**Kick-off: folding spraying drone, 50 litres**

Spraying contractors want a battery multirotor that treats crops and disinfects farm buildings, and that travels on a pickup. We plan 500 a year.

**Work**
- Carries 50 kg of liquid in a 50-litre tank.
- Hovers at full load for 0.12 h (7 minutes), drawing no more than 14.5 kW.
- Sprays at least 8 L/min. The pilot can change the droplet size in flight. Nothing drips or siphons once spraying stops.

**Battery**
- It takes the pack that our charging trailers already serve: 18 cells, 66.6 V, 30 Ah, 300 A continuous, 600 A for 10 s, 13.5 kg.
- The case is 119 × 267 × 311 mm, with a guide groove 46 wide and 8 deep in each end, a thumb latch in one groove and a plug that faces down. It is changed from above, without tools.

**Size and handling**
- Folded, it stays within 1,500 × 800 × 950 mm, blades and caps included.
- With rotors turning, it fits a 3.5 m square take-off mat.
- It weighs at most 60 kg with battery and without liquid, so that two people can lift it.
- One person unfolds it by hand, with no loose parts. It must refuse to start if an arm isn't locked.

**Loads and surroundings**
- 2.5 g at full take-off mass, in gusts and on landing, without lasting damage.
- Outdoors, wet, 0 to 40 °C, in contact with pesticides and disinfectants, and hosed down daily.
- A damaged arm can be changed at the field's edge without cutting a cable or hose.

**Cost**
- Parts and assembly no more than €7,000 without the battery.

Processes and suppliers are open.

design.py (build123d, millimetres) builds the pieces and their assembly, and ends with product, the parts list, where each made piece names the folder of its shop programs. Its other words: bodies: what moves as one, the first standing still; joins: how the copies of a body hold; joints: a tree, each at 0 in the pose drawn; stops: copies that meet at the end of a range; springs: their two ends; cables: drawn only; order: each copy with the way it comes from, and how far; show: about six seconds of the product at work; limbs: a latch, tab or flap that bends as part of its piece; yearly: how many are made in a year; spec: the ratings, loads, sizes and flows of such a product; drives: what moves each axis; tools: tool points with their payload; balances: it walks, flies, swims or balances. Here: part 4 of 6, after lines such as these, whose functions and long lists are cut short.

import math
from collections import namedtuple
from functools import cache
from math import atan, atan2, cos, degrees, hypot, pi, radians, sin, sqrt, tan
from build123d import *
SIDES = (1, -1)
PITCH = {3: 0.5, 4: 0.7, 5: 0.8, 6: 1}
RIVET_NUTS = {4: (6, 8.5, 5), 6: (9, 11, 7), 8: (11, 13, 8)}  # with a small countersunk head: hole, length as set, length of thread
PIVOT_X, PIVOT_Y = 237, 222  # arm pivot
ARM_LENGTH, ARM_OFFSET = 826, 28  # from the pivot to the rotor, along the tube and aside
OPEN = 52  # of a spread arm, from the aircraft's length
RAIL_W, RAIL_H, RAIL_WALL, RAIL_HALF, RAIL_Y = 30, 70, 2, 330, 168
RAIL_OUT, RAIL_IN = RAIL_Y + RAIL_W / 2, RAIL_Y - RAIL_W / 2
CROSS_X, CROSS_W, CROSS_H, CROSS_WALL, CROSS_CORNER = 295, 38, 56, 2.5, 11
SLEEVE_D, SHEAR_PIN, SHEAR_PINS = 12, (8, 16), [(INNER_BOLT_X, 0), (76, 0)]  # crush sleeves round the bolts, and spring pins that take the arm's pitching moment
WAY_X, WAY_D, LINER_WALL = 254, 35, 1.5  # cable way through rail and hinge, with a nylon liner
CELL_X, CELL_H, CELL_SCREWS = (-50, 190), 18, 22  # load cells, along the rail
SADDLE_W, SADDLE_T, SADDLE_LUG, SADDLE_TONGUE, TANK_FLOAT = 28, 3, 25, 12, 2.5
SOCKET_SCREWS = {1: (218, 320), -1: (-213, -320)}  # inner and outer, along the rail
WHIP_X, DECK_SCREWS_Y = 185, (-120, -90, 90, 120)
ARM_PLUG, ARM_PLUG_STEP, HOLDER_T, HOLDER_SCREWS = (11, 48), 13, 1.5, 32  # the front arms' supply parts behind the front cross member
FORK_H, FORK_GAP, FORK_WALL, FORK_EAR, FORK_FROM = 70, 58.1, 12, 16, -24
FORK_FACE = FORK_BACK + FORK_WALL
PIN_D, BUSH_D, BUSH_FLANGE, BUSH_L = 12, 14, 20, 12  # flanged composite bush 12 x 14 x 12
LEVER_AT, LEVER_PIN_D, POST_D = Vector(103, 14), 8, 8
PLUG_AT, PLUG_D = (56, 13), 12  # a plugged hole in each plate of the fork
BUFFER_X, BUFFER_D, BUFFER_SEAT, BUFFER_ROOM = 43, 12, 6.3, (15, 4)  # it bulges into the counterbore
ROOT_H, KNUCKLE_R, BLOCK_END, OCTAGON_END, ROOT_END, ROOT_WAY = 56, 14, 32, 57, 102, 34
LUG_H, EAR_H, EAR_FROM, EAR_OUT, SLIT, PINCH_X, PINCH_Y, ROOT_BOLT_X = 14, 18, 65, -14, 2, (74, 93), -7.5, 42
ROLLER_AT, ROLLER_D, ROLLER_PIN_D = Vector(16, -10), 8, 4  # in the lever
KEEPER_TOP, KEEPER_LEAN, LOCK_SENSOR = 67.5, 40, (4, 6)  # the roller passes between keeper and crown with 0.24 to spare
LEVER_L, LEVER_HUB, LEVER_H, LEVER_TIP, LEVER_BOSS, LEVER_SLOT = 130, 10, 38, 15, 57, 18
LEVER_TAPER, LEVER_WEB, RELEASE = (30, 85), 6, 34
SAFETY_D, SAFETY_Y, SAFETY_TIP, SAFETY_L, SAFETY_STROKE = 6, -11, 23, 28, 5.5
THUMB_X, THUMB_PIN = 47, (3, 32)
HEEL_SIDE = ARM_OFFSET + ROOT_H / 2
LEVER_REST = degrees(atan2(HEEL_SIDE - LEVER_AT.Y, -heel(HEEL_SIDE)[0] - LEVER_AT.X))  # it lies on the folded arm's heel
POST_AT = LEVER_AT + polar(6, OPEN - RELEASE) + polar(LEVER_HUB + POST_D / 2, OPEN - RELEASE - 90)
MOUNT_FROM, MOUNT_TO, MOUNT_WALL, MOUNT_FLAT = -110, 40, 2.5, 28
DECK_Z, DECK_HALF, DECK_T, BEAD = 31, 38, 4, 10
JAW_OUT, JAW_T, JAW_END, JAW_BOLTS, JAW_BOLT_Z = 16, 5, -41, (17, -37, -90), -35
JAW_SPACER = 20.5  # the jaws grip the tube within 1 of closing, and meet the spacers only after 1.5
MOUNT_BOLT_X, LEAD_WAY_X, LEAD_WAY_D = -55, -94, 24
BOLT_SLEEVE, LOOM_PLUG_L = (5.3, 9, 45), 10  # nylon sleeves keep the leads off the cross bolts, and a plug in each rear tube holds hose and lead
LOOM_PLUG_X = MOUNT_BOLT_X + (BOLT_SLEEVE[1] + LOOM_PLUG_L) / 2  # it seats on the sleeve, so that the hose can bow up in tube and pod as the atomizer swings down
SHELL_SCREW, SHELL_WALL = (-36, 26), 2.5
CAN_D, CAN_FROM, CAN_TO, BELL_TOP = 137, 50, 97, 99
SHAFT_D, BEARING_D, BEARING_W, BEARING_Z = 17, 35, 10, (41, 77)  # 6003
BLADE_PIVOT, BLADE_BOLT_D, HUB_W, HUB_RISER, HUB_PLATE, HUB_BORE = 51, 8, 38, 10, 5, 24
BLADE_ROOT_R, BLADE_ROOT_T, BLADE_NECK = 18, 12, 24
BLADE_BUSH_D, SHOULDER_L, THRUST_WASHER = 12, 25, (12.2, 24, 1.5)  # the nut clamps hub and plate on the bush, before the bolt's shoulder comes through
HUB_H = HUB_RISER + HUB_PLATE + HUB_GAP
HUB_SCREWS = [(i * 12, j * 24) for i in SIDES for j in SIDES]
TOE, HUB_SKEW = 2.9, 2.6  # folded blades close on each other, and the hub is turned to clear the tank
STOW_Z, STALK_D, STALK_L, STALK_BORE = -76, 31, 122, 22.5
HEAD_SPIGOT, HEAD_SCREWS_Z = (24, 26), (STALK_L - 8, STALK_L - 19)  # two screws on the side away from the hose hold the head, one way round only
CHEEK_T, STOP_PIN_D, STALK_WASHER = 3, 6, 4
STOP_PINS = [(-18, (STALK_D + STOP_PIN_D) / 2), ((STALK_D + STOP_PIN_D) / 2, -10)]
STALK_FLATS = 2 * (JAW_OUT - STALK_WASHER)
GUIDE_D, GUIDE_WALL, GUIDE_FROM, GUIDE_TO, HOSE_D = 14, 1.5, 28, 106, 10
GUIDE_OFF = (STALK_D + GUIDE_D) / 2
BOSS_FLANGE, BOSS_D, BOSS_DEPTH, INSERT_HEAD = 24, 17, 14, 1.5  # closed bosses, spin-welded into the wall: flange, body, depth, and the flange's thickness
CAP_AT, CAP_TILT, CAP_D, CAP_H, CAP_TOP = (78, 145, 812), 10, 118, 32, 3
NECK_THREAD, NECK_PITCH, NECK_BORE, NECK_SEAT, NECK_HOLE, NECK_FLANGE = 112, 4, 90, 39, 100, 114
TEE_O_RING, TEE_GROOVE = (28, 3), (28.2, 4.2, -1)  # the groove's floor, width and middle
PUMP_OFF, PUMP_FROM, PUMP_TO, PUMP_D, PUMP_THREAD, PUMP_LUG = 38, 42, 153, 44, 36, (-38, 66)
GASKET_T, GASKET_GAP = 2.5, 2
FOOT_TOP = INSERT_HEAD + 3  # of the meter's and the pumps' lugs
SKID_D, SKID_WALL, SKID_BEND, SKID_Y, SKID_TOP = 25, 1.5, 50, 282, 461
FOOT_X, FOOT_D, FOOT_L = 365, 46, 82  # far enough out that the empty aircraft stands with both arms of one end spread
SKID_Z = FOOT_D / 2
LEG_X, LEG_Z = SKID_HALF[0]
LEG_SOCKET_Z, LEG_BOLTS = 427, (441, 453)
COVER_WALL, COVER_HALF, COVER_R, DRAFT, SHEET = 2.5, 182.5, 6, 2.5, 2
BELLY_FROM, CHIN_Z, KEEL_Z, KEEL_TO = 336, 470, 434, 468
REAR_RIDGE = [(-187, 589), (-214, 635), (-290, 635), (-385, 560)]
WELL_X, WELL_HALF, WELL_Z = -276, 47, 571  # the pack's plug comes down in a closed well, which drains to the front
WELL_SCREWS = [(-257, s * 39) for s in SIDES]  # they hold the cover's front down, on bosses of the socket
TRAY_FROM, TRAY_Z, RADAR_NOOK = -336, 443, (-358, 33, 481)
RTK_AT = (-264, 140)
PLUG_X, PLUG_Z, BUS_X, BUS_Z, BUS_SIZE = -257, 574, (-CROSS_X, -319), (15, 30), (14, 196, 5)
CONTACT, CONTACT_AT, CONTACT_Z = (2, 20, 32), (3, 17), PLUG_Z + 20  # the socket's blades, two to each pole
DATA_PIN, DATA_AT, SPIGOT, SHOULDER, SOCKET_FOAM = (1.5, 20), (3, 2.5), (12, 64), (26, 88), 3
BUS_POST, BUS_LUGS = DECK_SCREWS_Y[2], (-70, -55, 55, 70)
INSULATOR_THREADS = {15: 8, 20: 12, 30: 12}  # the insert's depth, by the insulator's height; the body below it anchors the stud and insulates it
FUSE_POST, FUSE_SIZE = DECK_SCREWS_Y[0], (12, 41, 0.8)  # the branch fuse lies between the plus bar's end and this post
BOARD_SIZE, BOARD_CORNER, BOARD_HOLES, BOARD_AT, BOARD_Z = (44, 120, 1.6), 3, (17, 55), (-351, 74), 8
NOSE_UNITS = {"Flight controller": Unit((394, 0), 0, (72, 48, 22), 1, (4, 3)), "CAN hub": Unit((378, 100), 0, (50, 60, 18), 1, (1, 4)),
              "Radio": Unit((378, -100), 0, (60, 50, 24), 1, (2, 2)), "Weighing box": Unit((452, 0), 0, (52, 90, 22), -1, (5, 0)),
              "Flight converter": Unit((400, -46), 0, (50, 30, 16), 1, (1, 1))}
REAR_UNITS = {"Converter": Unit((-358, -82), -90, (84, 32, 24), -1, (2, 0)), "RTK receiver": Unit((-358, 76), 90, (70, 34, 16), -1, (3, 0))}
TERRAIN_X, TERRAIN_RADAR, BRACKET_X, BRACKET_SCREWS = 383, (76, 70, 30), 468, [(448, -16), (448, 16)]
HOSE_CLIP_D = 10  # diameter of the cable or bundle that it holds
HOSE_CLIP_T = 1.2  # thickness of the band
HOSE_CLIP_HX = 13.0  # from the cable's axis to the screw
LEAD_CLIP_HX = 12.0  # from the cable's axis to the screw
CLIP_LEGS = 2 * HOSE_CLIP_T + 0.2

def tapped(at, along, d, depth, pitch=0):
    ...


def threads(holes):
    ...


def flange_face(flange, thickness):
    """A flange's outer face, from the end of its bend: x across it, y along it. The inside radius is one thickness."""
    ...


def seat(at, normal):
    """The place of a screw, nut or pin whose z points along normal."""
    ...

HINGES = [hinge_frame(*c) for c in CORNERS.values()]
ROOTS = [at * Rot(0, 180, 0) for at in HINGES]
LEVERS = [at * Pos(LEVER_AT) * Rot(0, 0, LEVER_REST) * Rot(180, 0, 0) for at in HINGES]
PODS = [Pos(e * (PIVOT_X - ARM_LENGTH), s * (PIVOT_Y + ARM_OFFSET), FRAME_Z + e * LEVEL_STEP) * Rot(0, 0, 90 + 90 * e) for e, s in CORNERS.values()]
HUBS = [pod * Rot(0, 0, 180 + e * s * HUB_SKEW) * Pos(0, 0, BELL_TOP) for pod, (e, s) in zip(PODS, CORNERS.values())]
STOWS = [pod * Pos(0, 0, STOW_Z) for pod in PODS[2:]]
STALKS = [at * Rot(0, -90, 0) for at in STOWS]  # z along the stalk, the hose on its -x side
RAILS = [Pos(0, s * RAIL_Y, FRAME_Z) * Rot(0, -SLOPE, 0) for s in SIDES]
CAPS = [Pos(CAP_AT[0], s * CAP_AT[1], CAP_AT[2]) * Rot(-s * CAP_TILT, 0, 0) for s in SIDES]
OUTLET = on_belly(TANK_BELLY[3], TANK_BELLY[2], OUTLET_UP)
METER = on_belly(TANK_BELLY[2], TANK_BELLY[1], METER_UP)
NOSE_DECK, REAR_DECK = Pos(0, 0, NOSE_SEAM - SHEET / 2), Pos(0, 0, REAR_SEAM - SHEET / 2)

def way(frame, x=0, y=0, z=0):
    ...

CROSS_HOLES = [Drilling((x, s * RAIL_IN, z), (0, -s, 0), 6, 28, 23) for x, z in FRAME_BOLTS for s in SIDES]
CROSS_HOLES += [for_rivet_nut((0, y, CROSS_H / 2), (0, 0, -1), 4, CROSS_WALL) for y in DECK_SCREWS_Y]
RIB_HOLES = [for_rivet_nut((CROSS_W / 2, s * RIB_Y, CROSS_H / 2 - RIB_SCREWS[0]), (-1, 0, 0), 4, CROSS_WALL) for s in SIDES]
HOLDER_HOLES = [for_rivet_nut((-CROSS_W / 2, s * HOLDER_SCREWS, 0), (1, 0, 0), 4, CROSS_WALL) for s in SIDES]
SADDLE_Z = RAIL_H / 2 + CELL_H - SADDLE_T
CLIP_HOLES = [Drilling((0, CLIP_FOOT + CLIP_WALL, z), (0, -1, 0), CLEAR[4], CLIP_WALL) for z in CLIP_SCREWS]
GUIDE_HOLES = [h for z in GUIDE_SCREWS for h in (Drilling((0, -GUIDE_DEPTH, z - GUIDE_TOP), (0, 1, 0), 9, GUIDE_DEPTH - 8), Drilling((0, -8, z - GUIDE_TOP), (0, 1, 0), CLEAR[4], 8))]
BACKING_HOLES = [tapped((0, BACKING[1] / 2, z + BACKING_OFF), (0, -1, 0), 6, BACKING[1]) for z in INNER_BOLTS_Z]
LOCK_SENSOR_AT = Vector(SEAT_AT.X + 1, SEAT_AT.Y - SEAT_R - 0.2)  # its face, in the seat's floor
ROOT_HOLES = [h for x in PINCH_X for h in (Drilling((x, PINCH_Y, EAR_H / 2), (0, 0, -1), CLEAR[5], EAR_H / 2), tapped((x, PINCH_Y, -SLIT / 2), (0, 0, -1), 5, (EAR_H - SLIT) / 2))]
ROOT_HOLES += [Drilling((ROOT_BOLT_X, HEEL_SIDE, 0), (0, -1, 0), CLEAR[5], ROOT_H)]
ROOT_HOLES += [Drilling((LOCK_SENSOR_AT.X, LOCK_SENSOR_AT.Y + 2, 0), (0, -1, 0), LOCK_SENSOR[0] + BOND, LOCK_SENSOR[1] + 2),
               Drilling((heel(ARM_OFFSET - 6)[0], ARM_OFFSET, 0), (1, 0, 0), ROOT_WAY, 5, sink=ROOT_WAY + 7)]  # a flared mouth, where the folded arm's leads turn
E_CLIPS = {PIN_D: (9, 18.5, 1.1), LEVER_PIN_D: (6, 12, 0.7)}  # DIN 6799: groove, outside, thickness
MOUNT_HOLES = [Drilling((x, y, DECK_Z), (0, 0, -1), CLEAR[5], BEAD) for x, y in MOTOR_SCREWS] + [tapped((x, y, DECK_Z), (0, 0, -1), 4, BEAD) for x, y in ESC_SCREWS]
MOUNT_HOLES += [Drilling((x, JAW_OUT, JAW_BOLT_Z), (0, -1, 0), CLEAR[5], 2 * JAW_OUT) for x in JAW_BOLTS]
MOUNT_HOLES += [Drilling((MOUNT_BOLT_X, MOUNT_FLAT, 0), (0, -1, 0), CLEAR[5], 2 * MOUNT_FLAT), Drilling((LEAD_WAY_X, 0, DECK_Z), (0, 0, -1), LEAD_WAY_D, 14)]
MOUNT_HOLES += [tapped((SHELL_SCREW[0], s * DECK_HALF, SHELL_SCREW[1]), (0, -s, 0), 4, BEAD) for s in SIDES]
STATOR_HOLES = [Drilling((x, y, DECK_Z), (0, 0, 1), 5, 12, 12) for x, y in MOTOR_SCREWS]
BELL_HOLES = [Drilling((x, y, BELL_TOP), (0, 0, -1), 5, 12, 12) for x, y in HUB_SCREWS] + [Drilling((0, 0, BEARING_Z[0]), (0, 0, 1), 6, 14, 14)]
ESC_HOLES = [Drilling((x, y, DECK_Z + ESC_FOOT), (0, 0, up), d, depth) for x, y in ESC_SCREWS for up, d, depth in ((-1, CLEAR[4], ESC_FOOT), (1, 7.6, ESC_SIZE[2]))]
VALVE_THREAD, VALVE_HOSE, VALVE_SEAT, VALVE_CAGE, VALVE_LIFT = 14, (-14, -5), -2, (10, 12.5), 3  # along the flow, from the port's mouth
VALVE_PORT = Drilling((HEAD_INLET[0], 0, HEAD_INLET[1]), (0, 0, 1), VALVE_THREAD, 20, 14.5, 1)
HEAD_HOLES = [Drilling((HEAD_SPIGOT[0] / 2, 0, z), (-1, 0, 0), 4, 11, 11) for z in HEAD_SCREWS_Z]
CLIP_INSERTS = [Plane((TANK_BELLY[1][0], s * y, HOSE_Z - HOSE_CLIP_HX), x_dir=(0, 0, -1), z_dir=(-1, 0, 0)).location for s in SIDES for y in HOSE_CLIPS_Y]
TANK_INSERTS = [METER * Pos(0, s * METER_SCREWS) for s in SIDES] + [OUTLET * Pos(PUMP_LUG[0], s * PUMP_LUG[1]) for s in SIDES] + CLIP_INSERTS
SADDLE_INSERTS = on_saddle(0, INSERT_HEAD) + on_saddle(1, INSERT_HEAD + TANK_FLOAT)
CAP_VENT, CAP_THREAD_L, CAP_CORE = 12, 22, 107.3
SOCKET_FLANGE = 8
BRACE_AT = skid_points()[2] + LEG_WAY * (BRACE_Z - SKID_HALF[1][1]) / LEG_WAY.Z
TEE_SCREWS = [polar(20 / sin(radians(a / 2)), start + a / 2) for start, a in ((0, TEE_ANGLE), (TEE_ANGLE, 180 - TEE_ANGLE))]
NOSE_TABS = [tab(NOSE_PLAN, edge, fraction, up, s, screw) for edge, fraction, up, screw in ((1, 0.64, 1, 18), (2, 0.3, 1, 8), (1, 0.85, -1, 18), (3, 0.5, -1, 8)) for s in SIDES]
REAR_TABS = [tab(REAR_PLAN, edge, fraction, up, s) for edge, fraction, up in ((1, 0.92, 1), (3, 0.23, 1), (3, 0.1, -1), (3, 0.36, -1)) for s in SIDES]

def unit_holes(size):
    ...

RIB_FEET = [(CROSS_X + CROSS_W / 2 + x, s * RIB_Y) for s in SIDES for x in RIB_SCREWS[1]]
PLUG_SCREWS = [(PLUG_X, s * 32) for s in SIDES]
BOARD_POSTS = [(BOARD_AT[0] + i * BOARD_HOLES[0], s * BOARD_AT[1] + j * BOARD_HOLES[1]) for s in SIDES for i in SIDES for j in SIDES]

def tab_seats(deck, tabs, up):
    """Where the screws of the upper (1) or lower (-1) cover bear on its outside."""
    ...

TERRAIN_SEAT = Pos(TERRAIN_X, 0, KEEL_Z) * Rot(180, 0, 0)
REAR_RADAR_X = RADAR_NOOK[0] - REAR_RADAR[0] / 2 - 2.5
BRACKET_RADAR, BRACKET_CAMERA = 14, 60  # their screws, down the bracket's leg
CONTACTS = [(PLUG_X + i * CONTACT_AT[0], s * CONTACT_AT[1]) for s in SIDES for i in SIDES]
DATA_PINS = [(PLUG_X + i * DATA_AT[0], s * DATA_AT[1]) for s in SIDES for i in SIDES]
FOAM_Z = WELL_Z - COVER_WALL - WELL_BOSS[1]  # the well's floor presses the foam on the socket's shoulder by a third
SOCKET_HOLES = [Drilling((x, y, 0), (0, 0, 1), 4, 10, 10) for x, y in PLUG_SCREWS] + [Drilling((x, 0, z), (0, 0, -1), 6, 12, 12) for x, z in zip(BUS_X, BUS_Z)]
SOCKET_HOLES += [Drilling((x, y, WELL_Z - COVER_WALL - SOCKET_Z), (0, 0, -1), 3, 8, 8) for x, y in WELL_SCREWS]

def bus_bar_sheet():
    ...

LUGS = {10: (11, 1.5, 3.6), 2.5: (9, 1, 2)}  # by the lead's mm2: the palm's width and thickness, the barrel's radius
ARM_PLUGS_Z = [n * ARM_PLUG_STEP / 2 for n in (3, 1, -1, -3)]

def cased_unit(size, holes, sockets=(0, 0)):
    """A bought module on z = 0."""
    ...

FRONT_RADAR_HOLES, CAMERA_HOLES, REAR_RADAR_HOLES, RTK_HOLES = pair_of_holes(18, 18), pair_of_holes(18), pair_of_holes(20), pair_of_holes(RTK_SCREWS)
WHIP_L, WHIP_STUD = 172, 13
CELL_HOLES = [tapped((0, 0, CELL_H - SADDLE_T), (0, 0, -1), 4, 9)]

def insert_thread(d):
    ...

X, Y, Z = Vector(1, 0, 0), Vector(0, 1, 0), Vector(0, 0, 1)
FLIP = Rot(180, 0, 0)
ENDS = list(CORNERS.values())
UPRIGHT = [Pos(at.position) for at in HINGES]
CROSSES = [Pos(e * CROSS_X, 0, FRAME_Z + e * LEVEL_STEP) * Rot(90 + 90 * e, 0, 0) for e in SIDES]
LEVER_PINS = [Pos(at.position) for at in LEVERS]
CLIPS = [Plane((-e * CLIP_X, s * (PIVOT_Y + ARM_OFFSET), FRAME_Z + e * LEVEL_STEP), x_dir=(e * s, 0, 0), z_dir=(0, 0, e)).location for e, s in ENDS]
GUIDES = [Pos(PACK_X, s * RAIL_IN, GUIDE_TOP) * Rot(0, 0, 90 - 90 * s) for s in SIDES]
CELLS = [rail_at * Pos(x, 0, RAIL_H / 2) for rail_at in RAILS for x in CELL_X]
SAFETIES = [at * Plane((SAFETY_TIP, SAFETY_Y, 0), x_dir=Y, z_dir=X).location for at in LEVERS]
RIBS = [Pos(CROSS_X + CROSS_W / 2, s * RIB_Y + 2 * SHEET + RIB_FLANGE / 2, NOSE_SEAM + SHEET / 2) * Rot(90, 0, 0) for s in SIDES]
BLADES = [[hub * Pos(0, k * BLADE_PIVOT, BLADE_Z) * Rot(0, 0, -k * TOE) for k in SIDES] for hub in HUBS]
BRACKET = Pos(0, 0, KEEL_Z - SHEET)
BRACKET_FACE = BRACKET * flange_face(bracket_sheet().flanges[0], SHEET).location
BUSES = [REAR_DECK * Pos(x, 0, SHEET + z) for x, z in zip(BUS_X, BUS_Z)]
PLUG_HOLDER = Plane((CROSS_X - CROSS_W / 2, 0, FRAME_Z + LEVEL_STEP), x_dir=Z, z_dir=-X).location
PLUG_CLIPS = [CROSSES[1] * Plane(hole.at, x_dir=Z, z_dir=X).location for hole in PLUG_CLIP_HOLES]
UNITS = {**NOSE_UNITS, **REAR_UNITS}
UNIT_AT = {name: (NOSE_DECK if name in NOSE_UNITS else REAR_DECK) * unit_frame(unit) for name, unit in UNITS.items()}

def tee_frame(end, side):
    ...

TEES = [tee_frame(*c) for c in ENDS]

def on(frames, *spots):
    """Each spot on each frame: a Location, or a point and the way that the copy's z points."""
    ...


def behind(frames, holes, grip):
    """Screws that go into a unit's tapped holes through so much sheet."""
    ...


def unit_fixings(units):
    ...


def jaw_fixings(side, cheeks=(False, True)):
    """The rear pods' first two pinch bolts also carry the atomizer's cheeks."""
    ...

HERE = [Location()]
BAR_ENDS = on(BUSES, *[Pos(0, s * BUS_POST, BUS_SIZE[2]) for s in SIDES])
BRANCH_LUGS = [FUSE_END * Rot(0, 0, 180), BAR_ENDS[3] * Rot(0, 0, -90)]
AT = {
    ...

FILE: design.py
    "Shear pin": on(HINGES, *[((x, FORK_FACE - 0.5, z), Y) for x, z in SHEAR_PINS]),
    "Hinge liner": on(HINGES, ((WAY_X - PIVOT_X, FORK_FACE - 0.2, 0), Y)),
    "Stop post": on(HINGES, Pos(POST_AT) * Pos(0, 0, -FORK_H / 2)),
    "Arm buffer": on(HINGES, ((BUFFER_X, FORK_FACE - BUFFER_SEAT, 0), Y)),
    "Fork plug": on(HINGES, *[((*PLUG_AT, s * FORK_H / 2), Z * s) for s in SIDES]),
    "Arm clip": CLIPS,
    "Clip screw": on(CLIPS, *[(h.at, Y) for h in CLIP_HOLES]),
    "Battery guide": GUIDES,
    "Guide screw, thread lock": on(GUIDES, *[(h.at, -Y) for h in GUIDE_HOLES[1::2]]),
    "Load cell": CELLS,
    "Cell screw": on(CELLS, *[Pos(i * CELL_SCREWS, 0, 5) for i in SIDES]),
    "Tank saddle": on(RAILS, Pos(0, 0, SADDLE_Z)),
    "Saddle screw": on(CELLS, Pos(0, 0, CELL_H - 0.12)),
    "Whip antenna": on(RAILS, Pos(WHIP_X, 0, -RAIL_H / 2)),
    "Front leg socket": [Pos(LEG_X, s * RAIL_Y, LEG_SOCKET_Z) for s in SIDES],
    "Rear leg socket": [Pos(-LEG_X, s * RAIL_Y, LEG_SOCKET_Z) for s in SIDES],
    "Socket screw": [RAILS[s < 0] * Pos(x, 0, -RAIL_H / 2 - SOCKET_FLANGE) * FLIP for e, s in ENDS for x in SOCKET_SCREWS[e]],
    "Skid": [Rot(0, 0, 0), Rot(0, 0, 180)],
    "Foot": [Pos(e * FOOT_X, s * SKID_Y, SKID_Z) * Rot(0, 90, 0) for s in SIDES for e in SIDES],
    "Leg bolt": [seat((e * LEG_X, s * RAIL_OUT, z), Y * s) for e, s in ENDS for z in LEG_BOLTS],
    "Leg nut": [seat((e * LEG_X, s * RAIL_IN, z), Y * -s) for e, s in ENDS for z in LEG_BOLTS],
    "Cross tube": [Plane((e * BRACE_AT.X, 0, BRACE_AT.Z), x_dir=way(tee_frame(e, 1), z=1), z_dir=Y).location for e in SIDES],
    "Tee body": TEES, "Tee cap": TEES,

    "Tee screw": on(TEES, *[Pos(at + Z * 5) for at in TEE_SCREWS]),
    "Arm root": ROOTS,
    "Hinge bush": on(ROOTS, *[(Z * s * ROOT_H / 2, Z * s) for s in SIDES]),
    "Arm tube": PODS,
    "Root pinch screw": on(ROOTS, *[Pos(x, PINCH_Y, EAR_H / 2) for x in PINCH_X]),
    "Lock sensor": on(ROOTS, (LOCK_SENSOR_AT - Y * LOCK_SENSOR[1], Y)),
    "Lead liner": on(PODS, Pos(LEAD_WAY_X, 0, DECK_Z)),
    "Tube bolt": [at for root, pod in zip(ROOTS, PODS) for at in (root * seat((ROOT_BOLT_X, HEEL_SIDE, 0), Y), pod * seat((MOUNT_BOLT_X, MOUNT_FLAT, 0), Y))],
    "Tube nut": [at for root, pod in zip(ROOTS, PODS) for at in (root * seat((ROOT_BOLT_X, 0, 0), -Y), pod * seat((MOUNT_BOLT_X, -MOUNT_FLAT, 0), -Y))],
    "Bolt sleeve": on(PODS, *[((x, -BOLT_SLEEVE[2] / 2, 0), Y) for x in (ROOT_BOLT_X - ARM_LENGTH, MOUNT_BOLT_X)]),
    "Loom plug": [pod * Plane((LOOM_PLUG_X, 0, 0), x_dir=Y * s, z_dir=X * s).location * Pos(0, 0, -LOOM_PLUG_L / 2) for pod, s in zip(PODS[2:], SIDES)],
    "Plug holder": [PLUG_HOLDER],
    "Holder screw, nylon lock patch": behind(CROSSES[:1], HOLDER_HOLES, HOLDER_T),
    "Arm plug": on([PLUG_HOLDER], *[((x, 0, HOLDER_T + ARM_PLUG[0] / 2), Y) for x in ARM_PLUGS_Z]),
    "Signal plug": on(PLUG_CLIPS, ((-HOSE_CLIP_HX, 0, HOSE_CLIP_D / 2 + HOSE_CLIP_T), Y)),
    "Hinge pin": on(UPRIGHT, Pos(0, 0, FORK_H / 2)),
    "Hinge pin clip": on(UPRIGHT, Pos(0, 0, -FORK_H / 2 - 0.125 - E_CLIPS[PIN_D][2])),
    "Latch lever": LEVERS,
    "Latch roller": on(LEVERS, Pos(ROLLER_AT)),
    "Roller pin": on(LEVERS, Pos(ROLLER_AT) * Pos(0, 0, -18)),
    "Safety bolt": SAFETIES,
    "Safety spring": on(SAFETIES, Pos(0, 0, SAFETY_L)),
    "Thumb pin": on(LEVERS, Pos(THUMB_X, SAFETY_Y, THUMB_PIN[1] / 2)),
    "Lever wave washer": on(LEVERS, *[(Z * s * LEVER_BOSS / 2, Z * s) for s in SIDES]),  # pressed nearly flat from 1.7 high
    "Lever pin": on(LEVER_PINS, Pos(0, 0, FORK_H / 2)),
    "Lever pin clip": on(LEVER_PINS, Pos(0, 0, -FORK_H / 2 - 0.125 - E_CLIPS[LEVER_PIN_D][2])),
    "Motor mount": PODS, "Motor stator": PODS, "Motor bell": on(HUBS, Pos(0, 0, -BELL_TOP)), "Motor controller": PODS, "Left pod shell": PODS, "Right pod shell": PODS,
    "Pinch bolt": jaw_fixings(1, [False]), "Cheek bolt": jaw_fixings(1, [True]), "Pinch nut": jaw_fixings(-1),
    "Jaw spacer": on(PODS, *[((x, -JAW_SPACER / 2, JAW_BOLT_Z), Y) for x in JAW_BOLTS]),
    "Motor bearing outer": on(PODS, *[Pos(0, 0, z) for z in BEARING_Z]),
    "Motor bearing inner": on(PODS, *[Pos(0, 0, z) for z in BEARING_Z]),
    "Shaft washer": on(PODS, Pos(0, 0, BEARING_Z[0]) * FLIP),
    "Shaft screw, thread lock": on(PODS, Pos(0, 0, BEARING_Z[0] - 2) * FLIP),
    "Motor screw, thread lock": behind(PODS, STATOR_HOLES, BEAD),
    "Controller screw": behind(PODS, ESC_HOLES[::2], 0),
    "Shell screw, nylon lock patch": on(PODS, *[((SHELL_SCREW[0], s * (DECK_HALF + SHELL_WALL), SHELL_SCREW[1]), Y * s) for s in SIDES]),
    "Blade hub": HUBS,
    "Blade plate": on(HUBS, Pos(0, 0, HUB_H)),
    "Hub screw, thread lock": on(HUBS, *[Pos(x, y, HUB_H + HUB_PLATE) for x, y in HUB_SCREWS]),
    "Clockwise blade": BLADES[0] + BLADES[3], "Anticlockwise blade": BLADES[1] + BLADES[2],
    "Blade friction washer": on([at for pair in BLADES for at in pair], *[(Z * s * BLADE_ROOT_T / 2, Z * s) for s in (-1, 1)]),
    "Blade insert": [at for pair in BLADES for at in pair],
    "Blade bush": on(HUBS, *[Pos(0, k * BLADE_PIVOT, HUB_RISER + HUB_PLATE) for k in SIDES]),
    "Blade spring": on(HUBS, *[Pos(0, k * BLADE_PIVOT, HUB_RISER + HUB_PLATE) for k in SIDES]),
    "Blade bolt": on(HUBS, *[Pos(0, k * BLADE_PIVOT, HUB_H + HUB_PLATE - SHOULDER_L) for k in SIDES]),
    "Blade nut washer": on(HUBS, *[Pos(0, k * BLADE_PIVOT, HUB_RISER) * FLIP for k in SIDES]),
    "Blade nut": on(HUBS, *[Pos(0, k * BLADE_PIVOT, HUB_RISER - 1.6) * FLIP for k in SIDES]),
    "Atomizer cheek": on(STOWS, *[Pos(0, y, 0) * Rot(90, 0, 0) for y in (JAW_OUT + CHEEK_T, -JAW_OUT)]),
    "Stalk stop pin": on(STOWS, *[((x, -20, z), Y) for x, z in STOP_PINS]),
    "Stalk friction washer": on(STOWS, *[(Y * s * STALK_FLATS / 2, Y * s) for s in SIDES]),
    "Stalk bolt": on(STOWS, (Y * (JAW_OUT + CHEEK_T), Y)), "Stalk nut": on(STOWS, (-Y * (JAW_OUT + CHEEK_T), -Y)),
    "Atomizer stalk": STALKS, "Atomizer head": STALKS, "Atomizer disc": STALKS,
    "Head screw, thread lock": on(STALKS, *[((STALK_D / 2 - 0.12, 0, z), X) for z in HEAD_SCREWS_Z]),
    "Drip valve": on(STALKS, Pos(VALVE_PORT.at)), "Valve poppet": on(STALKS, Pos(VALVE_PORT.at)),
    "Hose guide": on(STALKS, Pos(-GUIDE_OFF, 0, GUIDE_FROM)),
    "Tank": HERE, "Filler neck": CAPS, "Strainer": CAPS, "Tank cap": CAPS, "Cap vent": CAPS,
    "Cap O-ring": on(CAPS, Pos(0, 0, -CAP_TOP - 1.15)),
    "Tank outlet": [OUTLET], "Filter tee": [OUTLET], "Left pump": [OUTLET], "Right pump": [OUTLET], "Flow meter": [METER],
    "Left impeller": on([OUTLET], (Z * PUMP_OFF, -Y)), "Right impeller": on([OUTLET], (Z * PUMP_OFF, Y)),
    "Tee O-ring": on([OUTLET], Pos(0, 0, TEE_GROOVE[2])),
    "Pump gasket": on([OUTLET], *[((0, s * (PUMP_FROM + 10 + GASKET_GAP / 2), PUMP_OFF), Y * s) for s in SIDES]),
    "Tank boss": TANK_INSERTS, "Tank insert": TANK_INSERTS,
    "Insert screw": on(TANK_INSERTS[:4], Pos(0, 0, FOOT_TOP)),
    "Hose clip": on(CLIP_INSERTS, Pos(-HOSE_CLIP_HX, 0, INSERT_HEAD)) + on(PLUG_CLIPS, Pos(-HOSE_CLIP_HX, 0)),
    "Lead clip": on(CLIP_INSERTS, Pos(LEAD_CLIP_HX, 0, INSERT_HEAD + CLIP_LEGS) * Rot(0, 0, 180)),
    "Hose clip screw, nylon lock patch": on(CLIP_INSERTS, Pos(0, 0, INSERT_HEAD + 2 * CLIP_LEGS)) + on(PLUG_CLIPS, Pos(0, 0, CLIP_LEGS)),
    "Saddle boss": SADDLE_INSERTS, "Saddle insert": SADDLE_INSERTS,
    "Rear tank screw, thread lock": on(SADDLE_INSERTS[:2], Pos(0, 0, INSERT_HEAD + SADDLE_T)),
    "Front tank screw, thread lock": on(SADDLE_INSERTS[2:], Pos(0, 0, INSERT_HEAD)),
    "Nose deck": [NOSE_DECK], "Rear deck": [REAR_DECK],
    "Bay gasket": on([REAR_DECK], Pos(0, 0, SHEET)),
    "Deck screw, thread lock": on([NOSE_DECK], *[Pos(CROSS_X, y) * FLIP for y in DECK_SCREWS_Y]) + on([REAR_DECK], Pos(-CROSS_X, DECK_SCREWS_Y[3], SHEET)),
    "Deck rib": RIBS,
    "Rib screw, thread lock": on([NOSE_DECK], *[Pos(x, y, 2 * SHEET) for x, y in RIB_FEET]) + behind(CROSSES[:1], RIB_HOLES, SHEET),
    "Tab nut": [deck * flange_face(t, SHEET).location * Pos(0, t.holes[0][1], -SHEET) * FLIP for deck, tabs in ((NOSE_DECK, NOSE_TABS), (REAR_DECK, REAR_TABS)) for t in tabs],
    "Clinch nut": on([REAR_DECK], *[Pos(BUS_X[1], s * BUS_POST) * FLIP for s in SIDES]) + on([BRACKET], *[Pos(at) * FLIP for at in BRACKET_SCREWS]),
    "Rib nut": on([NOSE_DECK], *[Pos(at) * FLIP for at in RIB_FEET]),
    **{name: [at] for name, at in UNIT_AT.items()},
    "Unit screw, thread lock": unit_fixings(NOSE_UNITS) + unit_fixings(REAR_UNITS),
    "Battery socket": on([REAR_DECK], Pos(0, 0, SHEET)),
    "Socket blade": [Pos(x, y, CONTACT_Z) for x, y in CONTACTS],
    "Data pin": [Pos(x, y, CONTACT_Z - DATA_PIN[1] / 2) for x, y in DATA_PINS],
    "Socket foam": [Pos(PLUG_X, 0, FOAM_Z)],
    "Battery socket screw": on([REAR_DECK], *[Pos(at) * FLIP for at in PLUG_SCREWS]),
    "Low insulator": on([REAR_DECK], *[Pos(BUS_X[0], s * BUS_POST, SHEET) for s in SIDES]),
    "High insulator": on([REAR_DECK], *[Pos(BUS_X[1], s * BUS_POST, SHEET) for s in SIDES]),
    "Bus bar": BUSES,
    "Terminal screw": on(BUSES, Pos(0, 0, BUS_SIZE[2])),
    "Cable lug": on(BUSES, *[Pos(0, y, BUS_SIZE[2]) for y in BUS_LUGS]),
    "Lug screw": on(BUSES, *[Pos(0, y, BUS_SIZE[2] + LUGS[10][1]) for y in BUS_LUGS]),
    "Fuse post": on([REAR_DECK], Pos(BUS_X[0], FUSE_POST, SHEET)),
    "Branch fuse": on(BUSES[:1], Pos(0, (FUSE_POST - BUS_POST) / 2, BUS_SIZE[2])),
    "Branch lug": BRANCH_LUGS,
    "Insulator screw": [BAR_ENDS[0], BAR_ENDS[1] * Pos(0, 0, FUSE_SIZE[2]), BAR_ENDS[2], *on(BRANCH_LUGS, Pos(0, 0, LUGS[2.5][1]))],
    "Board standoff": on([REAR_DECK], *[Pos(x, y) for x, y in BOARD_POSTS]),
    "Spray board": on([REAR_DECK], Pos(BOARD_AT[0], BOARD_AT[1], SHEET + BOARD_Z)),
    "Fuse board": on([REAR_DECK], Pos(BOARD_AT[0], -BOARD_AT[1], SHEET + BOARD_Z)),
    "Board screw": on([REAR_DECK], *[Pos(x, y, SHEET + BOARD_Z + BOARD_SIZE[2]) for x, y in BOARD_POSTS]),
    "Nose cover": HERE, "Belly": HERE, "Rear cover": HERE, "Rear tray": HERE, "Battery": HERE, "Battery latch": HERE, "Battery receptacle": HERE,
    "Cover screw": [at for deck, tabs in ((NOSE_DECK, NOSE_TABS), (REAR_DECK, REAR_TABS)) for up in SIDES for at in tab_seats(deck, tabs, up)] + [Pos(x, y, WELL_Z) for x, y in WELL_SCREWS],
    "Sensor bracket": [BRACKET],
    "Bracket screw": [Pos(x, y, KEEL_Z + COVER_WALL) for x, y in BRACKET_SCREWS],
    "Front radar": on([BRACKET_FACE], Pos(0, BRACKET_RADAR - FRONT_RADAR_HOLES[0].at[0]) * Rot(0, 0, 90)),
    "Camera": on([BRACKET_FACE], Pos(0, BRACKET_CAMERA) * Rot(0, 0, 90)),
    "Terrain radar": [TERRAIN_SEAT],
    "Rear radar": [Pos(REAR_RADAR_X, 0, RADAR_NOOK[2]) * FLIP],
    "RTK antenna": [Pos(RTK_AT[0], s * RTK_AT[1], REAR_RIDGE[1][1]) for s in SIDES],
}
AT["Sensor screw"] = [at for name, holes, grip in (("Front radar", FRONT_RADAR_HOLES, SHEET), ("Camera", CAMERA_HOLES, SHEET), ("Terrain radar", unit_holes(TERRAIN_RADAR), COVER_WALL),
                                                   ("Rear radar", REAR_RADAR_HOLES, COVER_WALL), ("RTK antenna", RTK_HOLES, COVER_WALL)) for at in behind(AT[name], holes, grip)]


def copies(name, piece):
    return [at * piece for at in AT[name]]


def cased(name):
    return copies(name, cased_unit(UNITS[name].size, unit_holes(UNITS[name].size), UNITS[name].sockets))


# ================================================================ The product
ALU, SHEET_ALU, STEEL = "aluminium 6061-T6", "aluminium 5052-H32", "stainless steel 420"
NYLON = "PA6-GF30"
MOTOR = "brushless outrunner propeller motor 12032, 45 KV, 18S, 3 kW lasting, 10.9 kW peak"
ATOMIZER = "centrifugal atomizer with brushless motor and driver, 36 to 80 V, 300 W, IP55"
SOCKET = "spark-suppressing socket with four blades, four data pins and two M6 terminals, 100 V, 300 A lasting, 600 A for 10 s"
VALVE = "in-line check valve with spring and poppet, push-in 10 to sealed stud M14 x 1, opens at 0.2 bar"
BOSSES = {d: f"closed spin-weld boss 17, HDPE, with a moulded-in blind insert M{d}" for d in (4, 5)}
PACK = "lithium battery 18S 66.6 V 30 Ah, 300 A lasting, 600 A for 10 s, with protection board, thermistors, CAN, power switch, floating receptacle and latch"
LEFT_PUMP, RIGHT_PUMP = (f"magnet-drive impeller pump with brushless motor and driver, {hand} hand, 80 V 120 W, 12 L/min" for hand in ("left", "right"))


def made(folder, material, finish, holes=(), more=()):
    listed = threads(holes) + list(more)
    return {"folder": folder, "material": material, "finish": finish, **({"threads": listed} if listed else {})}


def standard(size, finish="stainless steel"):
    return {"bought": size, "finish": finish}


def bought(what, material, finish, grams, listed=None, **more):
    return {"bought": what, "material": material, "finish": finish, "grams": grams, **({"threads": listed} if listed else {}), **more}


def male(d, pitch, start, end):
    return {"male": True, "d": d, "pitch": pitch, "from": start, "to": end}


def rivet_nut_threads(d, pitch):
    _, length, thread = RIVET_NUTS[d]
    return threads([tapped((0, 0, thread - length), (0, 0, -1), d, thread, pitch)])


def standoff_threads(height, stud, d):
    return [male(stud[0], PITCH[stud[0]], (0, 0, 0), (0, 0, -stud[1])), *threads([tapped((0, 0, height), (0, 0, -1), d, INSULATOR_THREADS[height])])]


# Machine screws without a lock nut go in with medium thread lock, or have a nylon patch where they bear on plastic; the frame bolts are of grade A4-80.
PIECES = {
    "Left rail": made("left_rail", ALU, "#1e1e20 anodised aluminium"),
    "Right rail": made("right_rail", ALU, "#1e1e20 anodised aluminium"),
    "Cross member": made("cross_member", ALU, "#1e1e20 anodised aluminium", CROSS_HOLES),
    "Rivet nut": bought("blind rivet nut M4, small countersunk head, sheet 0.5-3", "stainless steel", "stainless steel", 1.1, rivet_nut_threads(4, 0.7)),
    "Antenna rivet nut": bought("blind rivet nut M8, small countersunk head, sheet 0.5-3", "stainless steel", "stainless steel", 5, rivet_nut_threads(8, 1.25)),
    "Leg rivet nut": bought("blind rivet nut M6, small countersunk head, sheet 0.5-3", "stainless steel", "stainless steel", 2.8, rivet_nut_threads(6, 1)),
    "Crush sleeve": bought("aluminium spacer 6.4 x 12 x 28", ALU, "aluminium", 6.1),
    "Grommet": bought("quick-fit rubber grommet for a 35 mm hole, 35 x 28, 2 mm panel", "rubber EPDM", "black rubber", 5.3, flexible=True),
    "Hose grommet": bought("quick-fit rubber grommet for a 20 mm hole, 20 x 15, 2 mm panel", "rubber EPDM", "black rubber", 1.8, flexible=True),
    "Cell grommet": bought("quick-fit rubber grommet for a 12 mm hole, 12 x 8, 2 mm panel", "rubber EPDM", "black rubber", 0.8, flexible=True),
    "Hinge base": made("hinge_base", ALU, "#1e1e20 anodised aluminium"),
    "Frame bolt": standard("ISO4762 M6x55"),
    "Inner frame bolt": standard("ISO4762 M6x50"),
    "Backing bar": made("backing_bar", ALU, "#1e1e20 anodised aluminium", BACKING_HOLES),
    "Shear pin": bought("slotted spring pin ISO 8752 8 x 16, heavy duty, stainless", "stainless spring steel", "stainless steel", 3.4),
    "Hinge liner": bought("nylon sleeve 32 x 35 x 16 with rounded lips", "PA6", "black plastic", 2.7),
    "Stop post": bought("hardened dowel pin 8 m6 x 70, ISO 8734", "stainless steel 420, 50 HRC", "stainless steel", 27.4),
    "Arm buffer": bought("polyurethane buffer 12 x 7.5, 90 Shore A", "polyurethane rubber", "black rubber", 1),
    "Fork plug": bought("blanking plug 12", "PA6", "grey plastic", 1),
    "Arm clip": made("arm_clip", NYLON, "#2c2d30 plastic"),
    "Clip screw": standard("ISO7380 M4x12"),
    "Battery guide": made("battery_guide", "acetal (POM)", "black plastic"),
    "Guide screw, thread lock": standard("ISO4762 M4x16"),
    "Load cell": bought("button load cell 50 kg with two-hole flange, M4 in the button, IP67", ALU, "black plastic", 45, threads(CELL_HOLES)),
    "Cell screw": standard("ISO7380 M4x16"),
    "Tank saddle": made("tank_saddle", SHEET_ALU, "#1e1e20 anodised aluminium"),
    "Saddle screw": standard("ISO10642 M4x10"),
    "Whip antenna": bought("2.4 GHz whip antenna with swivel base, M8", "ASA", "black plastic", 22, [male(8, 1.25, (0, 0, 0), (0, 0, WHIP_STUD))]),
    "Front leg socket": made("front_leg_socket", ALU, "#1e1e20 anodised aluminium"),
    "Rear leg socket": made("rear_leg_socket", ALU, "#1e1e20 anodised aluminium"),
    "Socket screw": standard("ISO4762 M6x20"),
    "Skid": made("skid", ALU, "black paint"),
    "Foot": made("foot", "rubber EPDM", "#4c4d52 rubber"),
    "Leg bolt": standard("ISO7380 M4x40"),
    "Leg nut": standard("ISO10511 M4"),
    "Cross tube": made("cross_tube", ALU, "black paint"),
    "Tee body": made("tee_body", NYLON, "#2c2d30 plastic"),
    "Tee cap": made("tee_cap", NYLON, "#2c2d30 plastic"),
    "Tee screw": standard("TAPPING 3.5x16"),
    "Arm root": made("arm_root", ALU, "#1e1e20 anodised aluminium", ROOT_HOLES),
    "Hinge bush": bought("flanged composite bush 12 x 14 x 12, flange 20", "bronze with PTFE lining", "bronze", 4.9),
    "Arm tube": bought("carbon fibre tube 50 x 46, twill, cut to length and drilled", "carbon fibre epoxy", "#2e2f33 plastic", 385),
    "Root pinch screw": standard("ISO4762 M5x16"),
    "Lock sensor": bought("inductive proximity sensor with smooth barrel 4 x 6, range 1 mm on steel, 12 V, IP67", "stainless steel", "stainless steel", 0.6),
    "Lead liner": bought("nylon sleeve 21 x 24 x 12 with rounded lips", "PA6", "black plastic", 1.4),
    "Tube bolt": standard("ISO4762 M5x65"),
    "Tube nut": standard("ISO7040 M5"),
    "Bolt sleeve": bought("round spacer M5 x 45, bore 5.3, outside 9, nylon", "PA6", "white plastic", 2.1),
    "Loom plug": bought("split sealing insert 46 x 10, with holes 10 and 4", "rubber EPDM", "black rubber", 18),
    "Plug holder": bought("four-way clip for 11 mm plugs, two holes M4", "PA6", "black plastic", 5),
    "Holder screw, nylon lock patch": standard("ISO7380 M4x10"),
    "Arm plug": bought("single-pole plug and socket for 10 mm2, colour-keyed, 100 V, 150 A, IP67", "PA6", "black plastic", 14),
    "Signal plug": bought("in-line plug and socket M8, five-pole, IP67", "PA6", "black plastic", 7),
    "Hinge pin": made("hinge_pin", STEEL, "stainless steel"),
    "Hinge pin clip": standard("DIN6799 9"),
    "Latch lever": made("latch_lever", ALU, "#2b2b2d anodised aluminium"),
    "Latch roller": made("latch_roller", STEEL, "stainless steel"),
    "Roller pin": bought("hardened dowel pin 4 m6 x 36, ISO 8734", "stainless steel 420, 50 HRC", "stainless steel", 3.5),
    "Safety bolt": made("safety_bolt", "stainless steel 303", "stainless steel"),
    "Safety spring": made("safety_spring", "stainless steel 304", "stainless steel"),
    "Thumb pin": bought("slotted spring pin ISO 8752 3 x 32, heavy duty, stainless", "stainless spring steel", "stainless steel", 1),
    "Lever wave washer": standard("DIN137 M8"),
    "Lever pin": made("lever_pin", STEEL, "stainless steel"),
    "Lever pin clip": standard("DIN6799 6"),
    "Motor mount": made("motor_mount", ALU, "#1e1e20 anodised aluminium", MOUNT_HOLES),
    "Pinch bolt": standard("ISO7380 M5x40"),
    "Cheek bolt": standard("ISO7380 M5x45"),
    "Jaw spacer": bought("aluminium spacer 5.3 x 10 x 20.5", ALU, "aluminium", 3.1),
    "Pinch nut": standard("ISO7040 M5"),
    "Motor stator": bought(MOTOR, ALU, "black paint", 1300, threads(STATOR_HOLES)),
    "Motor bell": bought(MOTOR, ALU, "black paint", 720, threads(BELL_HOLES)),
    "Motor bearing outer": standard("BEARING 6003"),
    "Motor bearing inner": standard("BEARING 6003"),
    "Shaft washer": bought("large washer 6.4 x 22 x 2", "stainless steel", "stainless steel", 5.5),
    "Shaft screw, thread lock": standard("ISO7380 M6x12"),
    "Motor screw, thread lock": standard("ISO4762 M5x20"),
    "Motor controller": bought("sensorless FOC motor controller 18S, 80 A lasting, 200 A peak, CAN, potted, with its leads and a socket that loops two spare cores through", ALU, "black paint", 380),
    "Controller screw": standard("ISO4762 M4x16"),
    "Left pod shell": made("left_pod_shell", "ASA", "#45464a plastic"),
    "Right pod shell": made("right_pod_shell", "ASA", "#45464a plastic"),
    "Shell screw, nylon lock patch": standard("ISO7380 M4x10"),
    "Blade hub": made("blade_hub", ALU, "#3a3b3e anodised aluminium"),
    "Blade plate": made("blade_plate", ALU, "#3a3b3e anodised aluminium"),
    "Hub screw, thread lock": standard("ISO7380 M5x45"),
    "Clockwise blade": made("clockwise_blade", NYLON, "#68686a plastic"),
    "Anticlockwise blade": made("anticlockwise_blade", NYLON, "#68686a plastic"),
    "Blade insert": made("blade_insert", ALU, "aluminium"),
    "Blade friction washer": bought("composite thrust washer 12 x 24 x 1.5, stainless back, acetal lining", "stainless steel", "stainless steel", 3.2),
    "Blade spring": bought("disc spring DIN 2093 C, 25 x 12.2 x 0.7, 600 N, stainless", "stainless spring steel", "stainless steel", 2.05),
    "Blade bush": bought("ground stainless spacer 8.1 x 12 x 16", "stainless steel", "stainless steel", 7.7),
    "Blade bolt": bought("shoulder screw 8 x 25, M6, ISO 7379, 12.9", "alloy steel 12.9, zinc flake", "blackened steel", 17, [male(6, 1, (0, 0, 0), (0, 0, -11))]),
    "Blade nut washer": standard("ISO7089 M6"),
    "Blade nut": standard("ISO7040 M6"),
    "Atomizer cheek": made("atomizer_cheek", ALU, "#6c6e73 anodised aluminium"),
    "Stalk stop pin": bought("hardened dowel pin 6 m6 x 40, ISO 8734", "stainless steel 420, 50 HRC", "stainless steel", 8.8),
    "Stalk friction washer": bought("nylon spacer washer 6.4 x 18 x 4", "PA6", "black plastic", 1),
    "Stalk bolt": standard("ISO7380 M6x45"),
    "Stalk nut": standard("ISO7040 M6"),
    "Atomizer stalk": made("atomizer_stalk", ALU, "#6c6e73 anodised aluminium"),
    "Hose guide": made("hose_guide", ALU, "#6c6e73 anodised aluminium"),
    "Atomizer head": bought(ATOMIZER, ALU, "#66686d paint", 260, threads([VALVE_PORT, *HEAD_HOLES])),
    "Head screw, thread lock": standard("ISO10642 M4x12"),
    "Drip valve": bought(VALVE, "PP", "white plastic", 3, [male(VALVE_THREAD, 1, (0, 0, 0), (0, 0, VALVE_CAGE[1]))]),
    "Valve poppet": bought(VALVE, "rubber FKM", "black rubber", 0.4),
    "Atomizer disc": bought(ATOMIZER, "PP", "#4f5054 plastic", 60),
    "Tank": made("tank", "HDPE", "#c9c9c9 plastic"),
    "Filler neck": made("filler_neck", "HDPE", "#c9c9c9 plastic", more=[male(NECK_THREAD, NECK_PITCH, (0, 0, -CAP_TOP - 12), (0, 0, 5 - CAP_H))]),
    "Strainer": bought("filler basket strainer 94 x 70, 30 mesh", "PP", "black plastic", 30),
    "Cap O-ring": standard("ORING 95x3", "black rubber"),
    "Tank cap": made("tank_cap", "PP", "black plastic", [tapped((0, 0, -CAP_H), (0, 0, 1), NECK_THREAD, CAP_THREAD_L, NECK_PITCH)]),
    "Cap vent": bought("push-in tank vent valve 12", "rubber FKM", "black rubber", 3, flexible=True),
    "Tank outlet": made("tank_outlet", "HDPE", "#c9c9c9 plastic"),
    "Filter tee": bought("outlet tee with 50 mesh filter, push-in spigot 33 and twice M36 x 2", "PP", "#2c2d30 plastic", 130, [male(PUMP_THREAD, 2, (0, s * (PUMP_FROM + 10), PUMP_OFF), (0, s * (PUMP_FROM - 6), PUMP_OFF)) for s in SIDES]),
    "Tee O-ring": standard("ORING 28x3", "black rubber"),
    "Pump gasket": bought("flat gasket 20 x 36 x 2.5", "rubber FKM", "black rubber", 3.2),
    "Left pump": bought(LEFT_PUMP, "PP-GF30", "#4a4c52 plastic", 340, threads([tapped((0, -(PUMP_FROM - 2), PUMP_OFF), (0, -1, 0), PUMP_THREAD, 12, 2)])),
    "Left impeller": bought(LEFT_PUMP, "PP-GF30", "white plastic", 60),
    "Right pump": bought(RIGHT_PUMP, "PP-GF30", "#4a4c52 plastic", 340, threads([tapped((0, (PUMP_FROM - 2), PUMP_OFF), (0, 1, 0), PUMP_THREAD, 12, 2)])),
    "Right impeller": bought(RIGHT_PUMP, "PP-GF30", "white plastic", 60),
    "Flow meter": bought("twin turbine flow meter 1 to 15 L/min, 12 V, pulse output", "PP", "black plastic", 90),
    "Tank boss": bought(BOSSES[4], "HDPE", "#c9c9c9 plastic", 2.6),
    "Tank insert": bought(BOSSES[4], "stainless steel", "stainless steel", 7.3, threads([insert_thread(4)])),
    "Insert screw": standard("ISO7380 M4x12"),
    "Hose clip": bought("nylon P-clip 10 mm, 10 wide, M4, black", "PA6", "black plastic", 0.85, flexible=True),
    "Lead clip": bought("nylon P-clip 8 mm, 10 wide, M4, black", "PA6", "black plastic", 0.75, flexible=True),
    "Hose clip screw, nylon lock patch": standard("ISO7380 M4x12"),
    "Saddle boss": bought(BOSSES[5], "HDPE", "#c9c9c9 plastic", 2.6),
    "Saddle insert": bought(BOSSES[5], "stainless steel", "stainless steel", 6.7, threads([insert_thread(5)])),
    "Rear tank screw, thread lock": standard("ISO7380 M5x12"),
    "Front tank screw, thread lock": bought("shoulder screw 6 x 10, M5, ISO 7379, stainless", "stainless steel", "stainless steel", 5.9, [male(5, 0.8, (0, 0, 0), (0, 0, -9.5))]),
    "Nose deck": made("nose_deck", SHEET_ALU, "aluminium"),
    "Rear deck": made("rear_deck", SHEET_ALU, "aluminium"),
    "Bay gasket": made("bay_gasket", "foam", "black rubber"),  # closed-cell EPDM, self-adhesive
    "Deck screw, thread lock": standard("ISO7380 M4x10"),
    "Deck rib": made("deck_rib", SHEET_ALU, "aluminium"),
    "Rib screw, thread lock": standard("ISO7380 M4x10"),
    "Rib nut": standard("CLINCH M4"),
    "Tab nut": standard("CLINCH M3"),
    "Clinch nut": standard("CLINCH M4"),
    "Flight controller": bought("flight controller with three damped inertial units and two barometers, two CAN buses, four switch inputs with a fused 12 V outlet, 12 V 5 W, IP67", ALU, "black plastic", 90, threads(unit_holes(UNITS["Flight controller"].size))),
    "CAN hub": bought("CAN hub with five fused ports, 12 V, IP67", ALU, "black plastic", 55, threads(unit_holes(UNITS["CAN hub"].size))),
    "Radio": bought("2.4 GHz control and video link, 12 V 6 W, IP67", ALU, "black plastic", 80, threads(unit_holes(UNITS["Radio"].size))),

    "Weighing box": bought("load cell junction box with amplifier, CAN, 12 V, IP67", ALU, "black plastic", 110, threads(unit_holes(UNITS["Weighing box"].size))),
    "Flight converter": bought("DC converter 36 to 90 V in, 12 V 3 A out, potted", ALU, "black plastic", 45, threads(unit_holes(UNITS["Flight converter"].size))),
    "Converter": bought("DC converter 36 to 90 V in, 12 V 10 A out, potted", ALU, "black plastic", 130, threads(unit_holes(UNITS["Converter"].size))),
    "RTK receiver": bought("dual-antenna RTK receiver, CAN, 12 V 2 W", ALU, "black plastic", 45, threads(unit_holes(UNITS["RTK receiver"].size))),
    "Unit screw, thread lock": standard("ISO7380 M3x8"),
    "Battery socket": bought(SOCKET, "PA6-GF30 V0", "black plastic", 200, threads(SOCKET_HOLES)),
    "Socket blade": bought(SOCKET, "copper", "gold", 11),
    "Data pin": bought(SOCKET, "brass", "gold", 0.3),
    "Socket foam": bought("closed-cell EPDM foam gasket 26 x 88 x 3, self-adhesive", "foam", "black rubber", 0.6),
    "Battery socket screw": standard("ISO7380 M4x10"),
    "Low insulator": bought("standoff insulator 15 high, M4 stud, M5 insert", "PBT-GF30 V0", "red plastic", 5, standoff_threads(BUS_Z[0], (4, 10), 5)),
    "High insulator": bought("standoff insulator 30 high, M4 stud, M5 insert", "PBT-GF30 V0", "red plastic", 8, standoff_threads(BUS_Z[1], (4, 10), 5)),
    "Fuse post": bought("standoff insulator 20 high, M4 stud, M5 insert", "PBT-GF30 V0", "red plastic", 6, standoff_threads(BUS_Z[0] + BUS_SIZE[2], (4, 10), 5)),
    "Branch fuse": bought("bolt-down fuse 20 A 100 V DC, breaks 2 kA, M5 at 30", "copper", "tin", 5),
    "Branch lug": bought("tube cable lug 2.5 mm2, M5", "copper", "tin", 1.3),
    "Bus bar": made("bus_bar", "copper", "tin", bus_bar_sheet().holes),
    "Terminal screw": standard("ISO4762 M6x12"),
    "Cable lug": bought("tube cable lug 10 mm2, M5", "copper", "tin", 4),
    "Lug screw": standard("ISO7380 M5x8"),
    "Insulator screw": standard("ISO7380 M5x12"),
    "Board standoff": standard("STANDOFF M3x10"),
    "Spray board": made("spray_board", "FR4", "green plastic"),
    "Fuse board": made("fuse_board", "FR4", "green plastic"),
    "Board screw": standard("ISO7380 M3x8"),
    "Nose cover": made("nose_cover", "ASA", "#74777f plastic"),
    "Belly": made("belly", "ASA", "#74777f plastic"),
    "Rear cover": made("rear_cover", "ASA", "#62656d plastic"),
    "Rear tray": made("rear_tray", "ASA", "#62656d plastic"),
    "Cover screw": standard("ISO7380 M3x8"),
    "Sensor bracket": made("sensor_bracket", SHEET_ALU, "#1e1e20 anodised aluminium"),
    "Bracket screw": standard("ISO7380 M4x8"),
    "Front radar": bought("77 GHz obstacle radar, CAN, 12 V 3 W", "ASA", "light grey plastic", 95, threads(FRONT_RADAR_HOLES)),
    "Camera": bought("pilot camera with two LED lamps, 12 V 8 W", ALU, "black plastic", 85, threads(CAMERA_HOLES)),
    "Terrain radar": bought("24 GHz terrain radar, CAN, 12 V 2 W", "ASA", "black plastic", 110, threads(unit_holes(TERRAIN_RADAR))),
    "Rear radar": bought("77 GHz rear obstacle radar, CAN, 12 V 3 W", "ASA", "#3a3b3e plastic", 90, threads(REAR_RADAR_HOLES)),
    "RTK antenna": bought("helical RTK antenna 40 x 35", "ASA", "#55575d plastic", 28, threads(RTK_HOLES)),
    "Sensor screw": standard("ISO7380 M3x8"),
    "Battery": bought(PACK, "PC-ABS V0", "#a9aab0 plastic", 13340),
    "Battery receptacle": bought(PACK, "PA6-GF30 V0", "black plastic", 100),
    "Battery latch": bought(PACK, "PC-ABS V0", "#a9aab0 plastic", 60),
}


def share(name, k=0, of=1):
    """The names of a piece's copies: all, or the k-th of so many equal shares."""
    count = len(AT[name]) // of
    return [f"{name}-{n + 1}" for n in range(k * count, (k + 1) * count)]


def shares(names, k, of=4):
    return [copy for name in names for copy in share(name, k, of)]


def one(name, k=0):
    return f"{name}-{k + 1}"


def place(copy):
    name, _, number = copy.rpartition("-")
    return AT[name][int(number) - 1]


def pinch_bolts_of(k):
    return [copy for copy in share("Pinch bolt") if (place(copy).position - PODS[k].position).length < -MOUNT_FROM]


def blades_of(k):
    return share("Clockwise blade" if k in (0, 3) else "Anticlockwise blade", int(k > 1), 2)


ARM = ["Arm root", "Hinge bush", "Arm tube", "Root pinch screw", "Tube bolt", "Tube nut", "Bolt sleeve", "Lock sensor", "Lead liner", "Motor mount", "Jaw spacer", "Pinch nut", "Motor stator", "Motor bearing outer",
       "Motor screw, thread lock", "Motor controller", "Controller screw", "Left pod shell", "Right pod shell", "Shell screw, nylon lock patch"]
ATOMIZER_FORK = ["Loom plug", "Atomizer cheek", "Cheek bolt", "Stalk stop pin", "Stalk friction washer", "Stalk bolt", "Stalk nut"]
ROTOR = ["Motor bell", "Motor bearing inner", "Shaft washer", "Shaft screw, thread lock", "Blade hub", "Blade plate", "Hub screw, thread lock", "Blade bush", "Blade spring", "Blade friction washer",
         "Blade bolt", "Blade nut washer", "Blade nut"]
LATCHED, RELEASED, SPREAD = LEVER_REST - OPEN, LEVER_REST - OPEN + RELEASE, 90 + TOE
LIFTED = 10
HANDS = ("left", "right")

bodies, joints, stops, drives, joins, limbs, springs = {"frame": share("Left rail")}, [], [], [], [], [], []


def hinge(name, parent, moving, frame, axis, **more):
    bodies[name] = moving
    joints.append({"name": name, "type": "hinge", "on": parent, "moves": name, "at": tuple(frame.position), "axis": tuple(way(frame, *axis)), **more})


def slide(name, parent, moving, frame, stroke, **more):
    hinge(name, parent, moving, frame, Z, type="slide", range=[0, stroke], **more)


def stop(joint, at, *between):
    stops.append({"joint": joint, "at": at, "between": between})
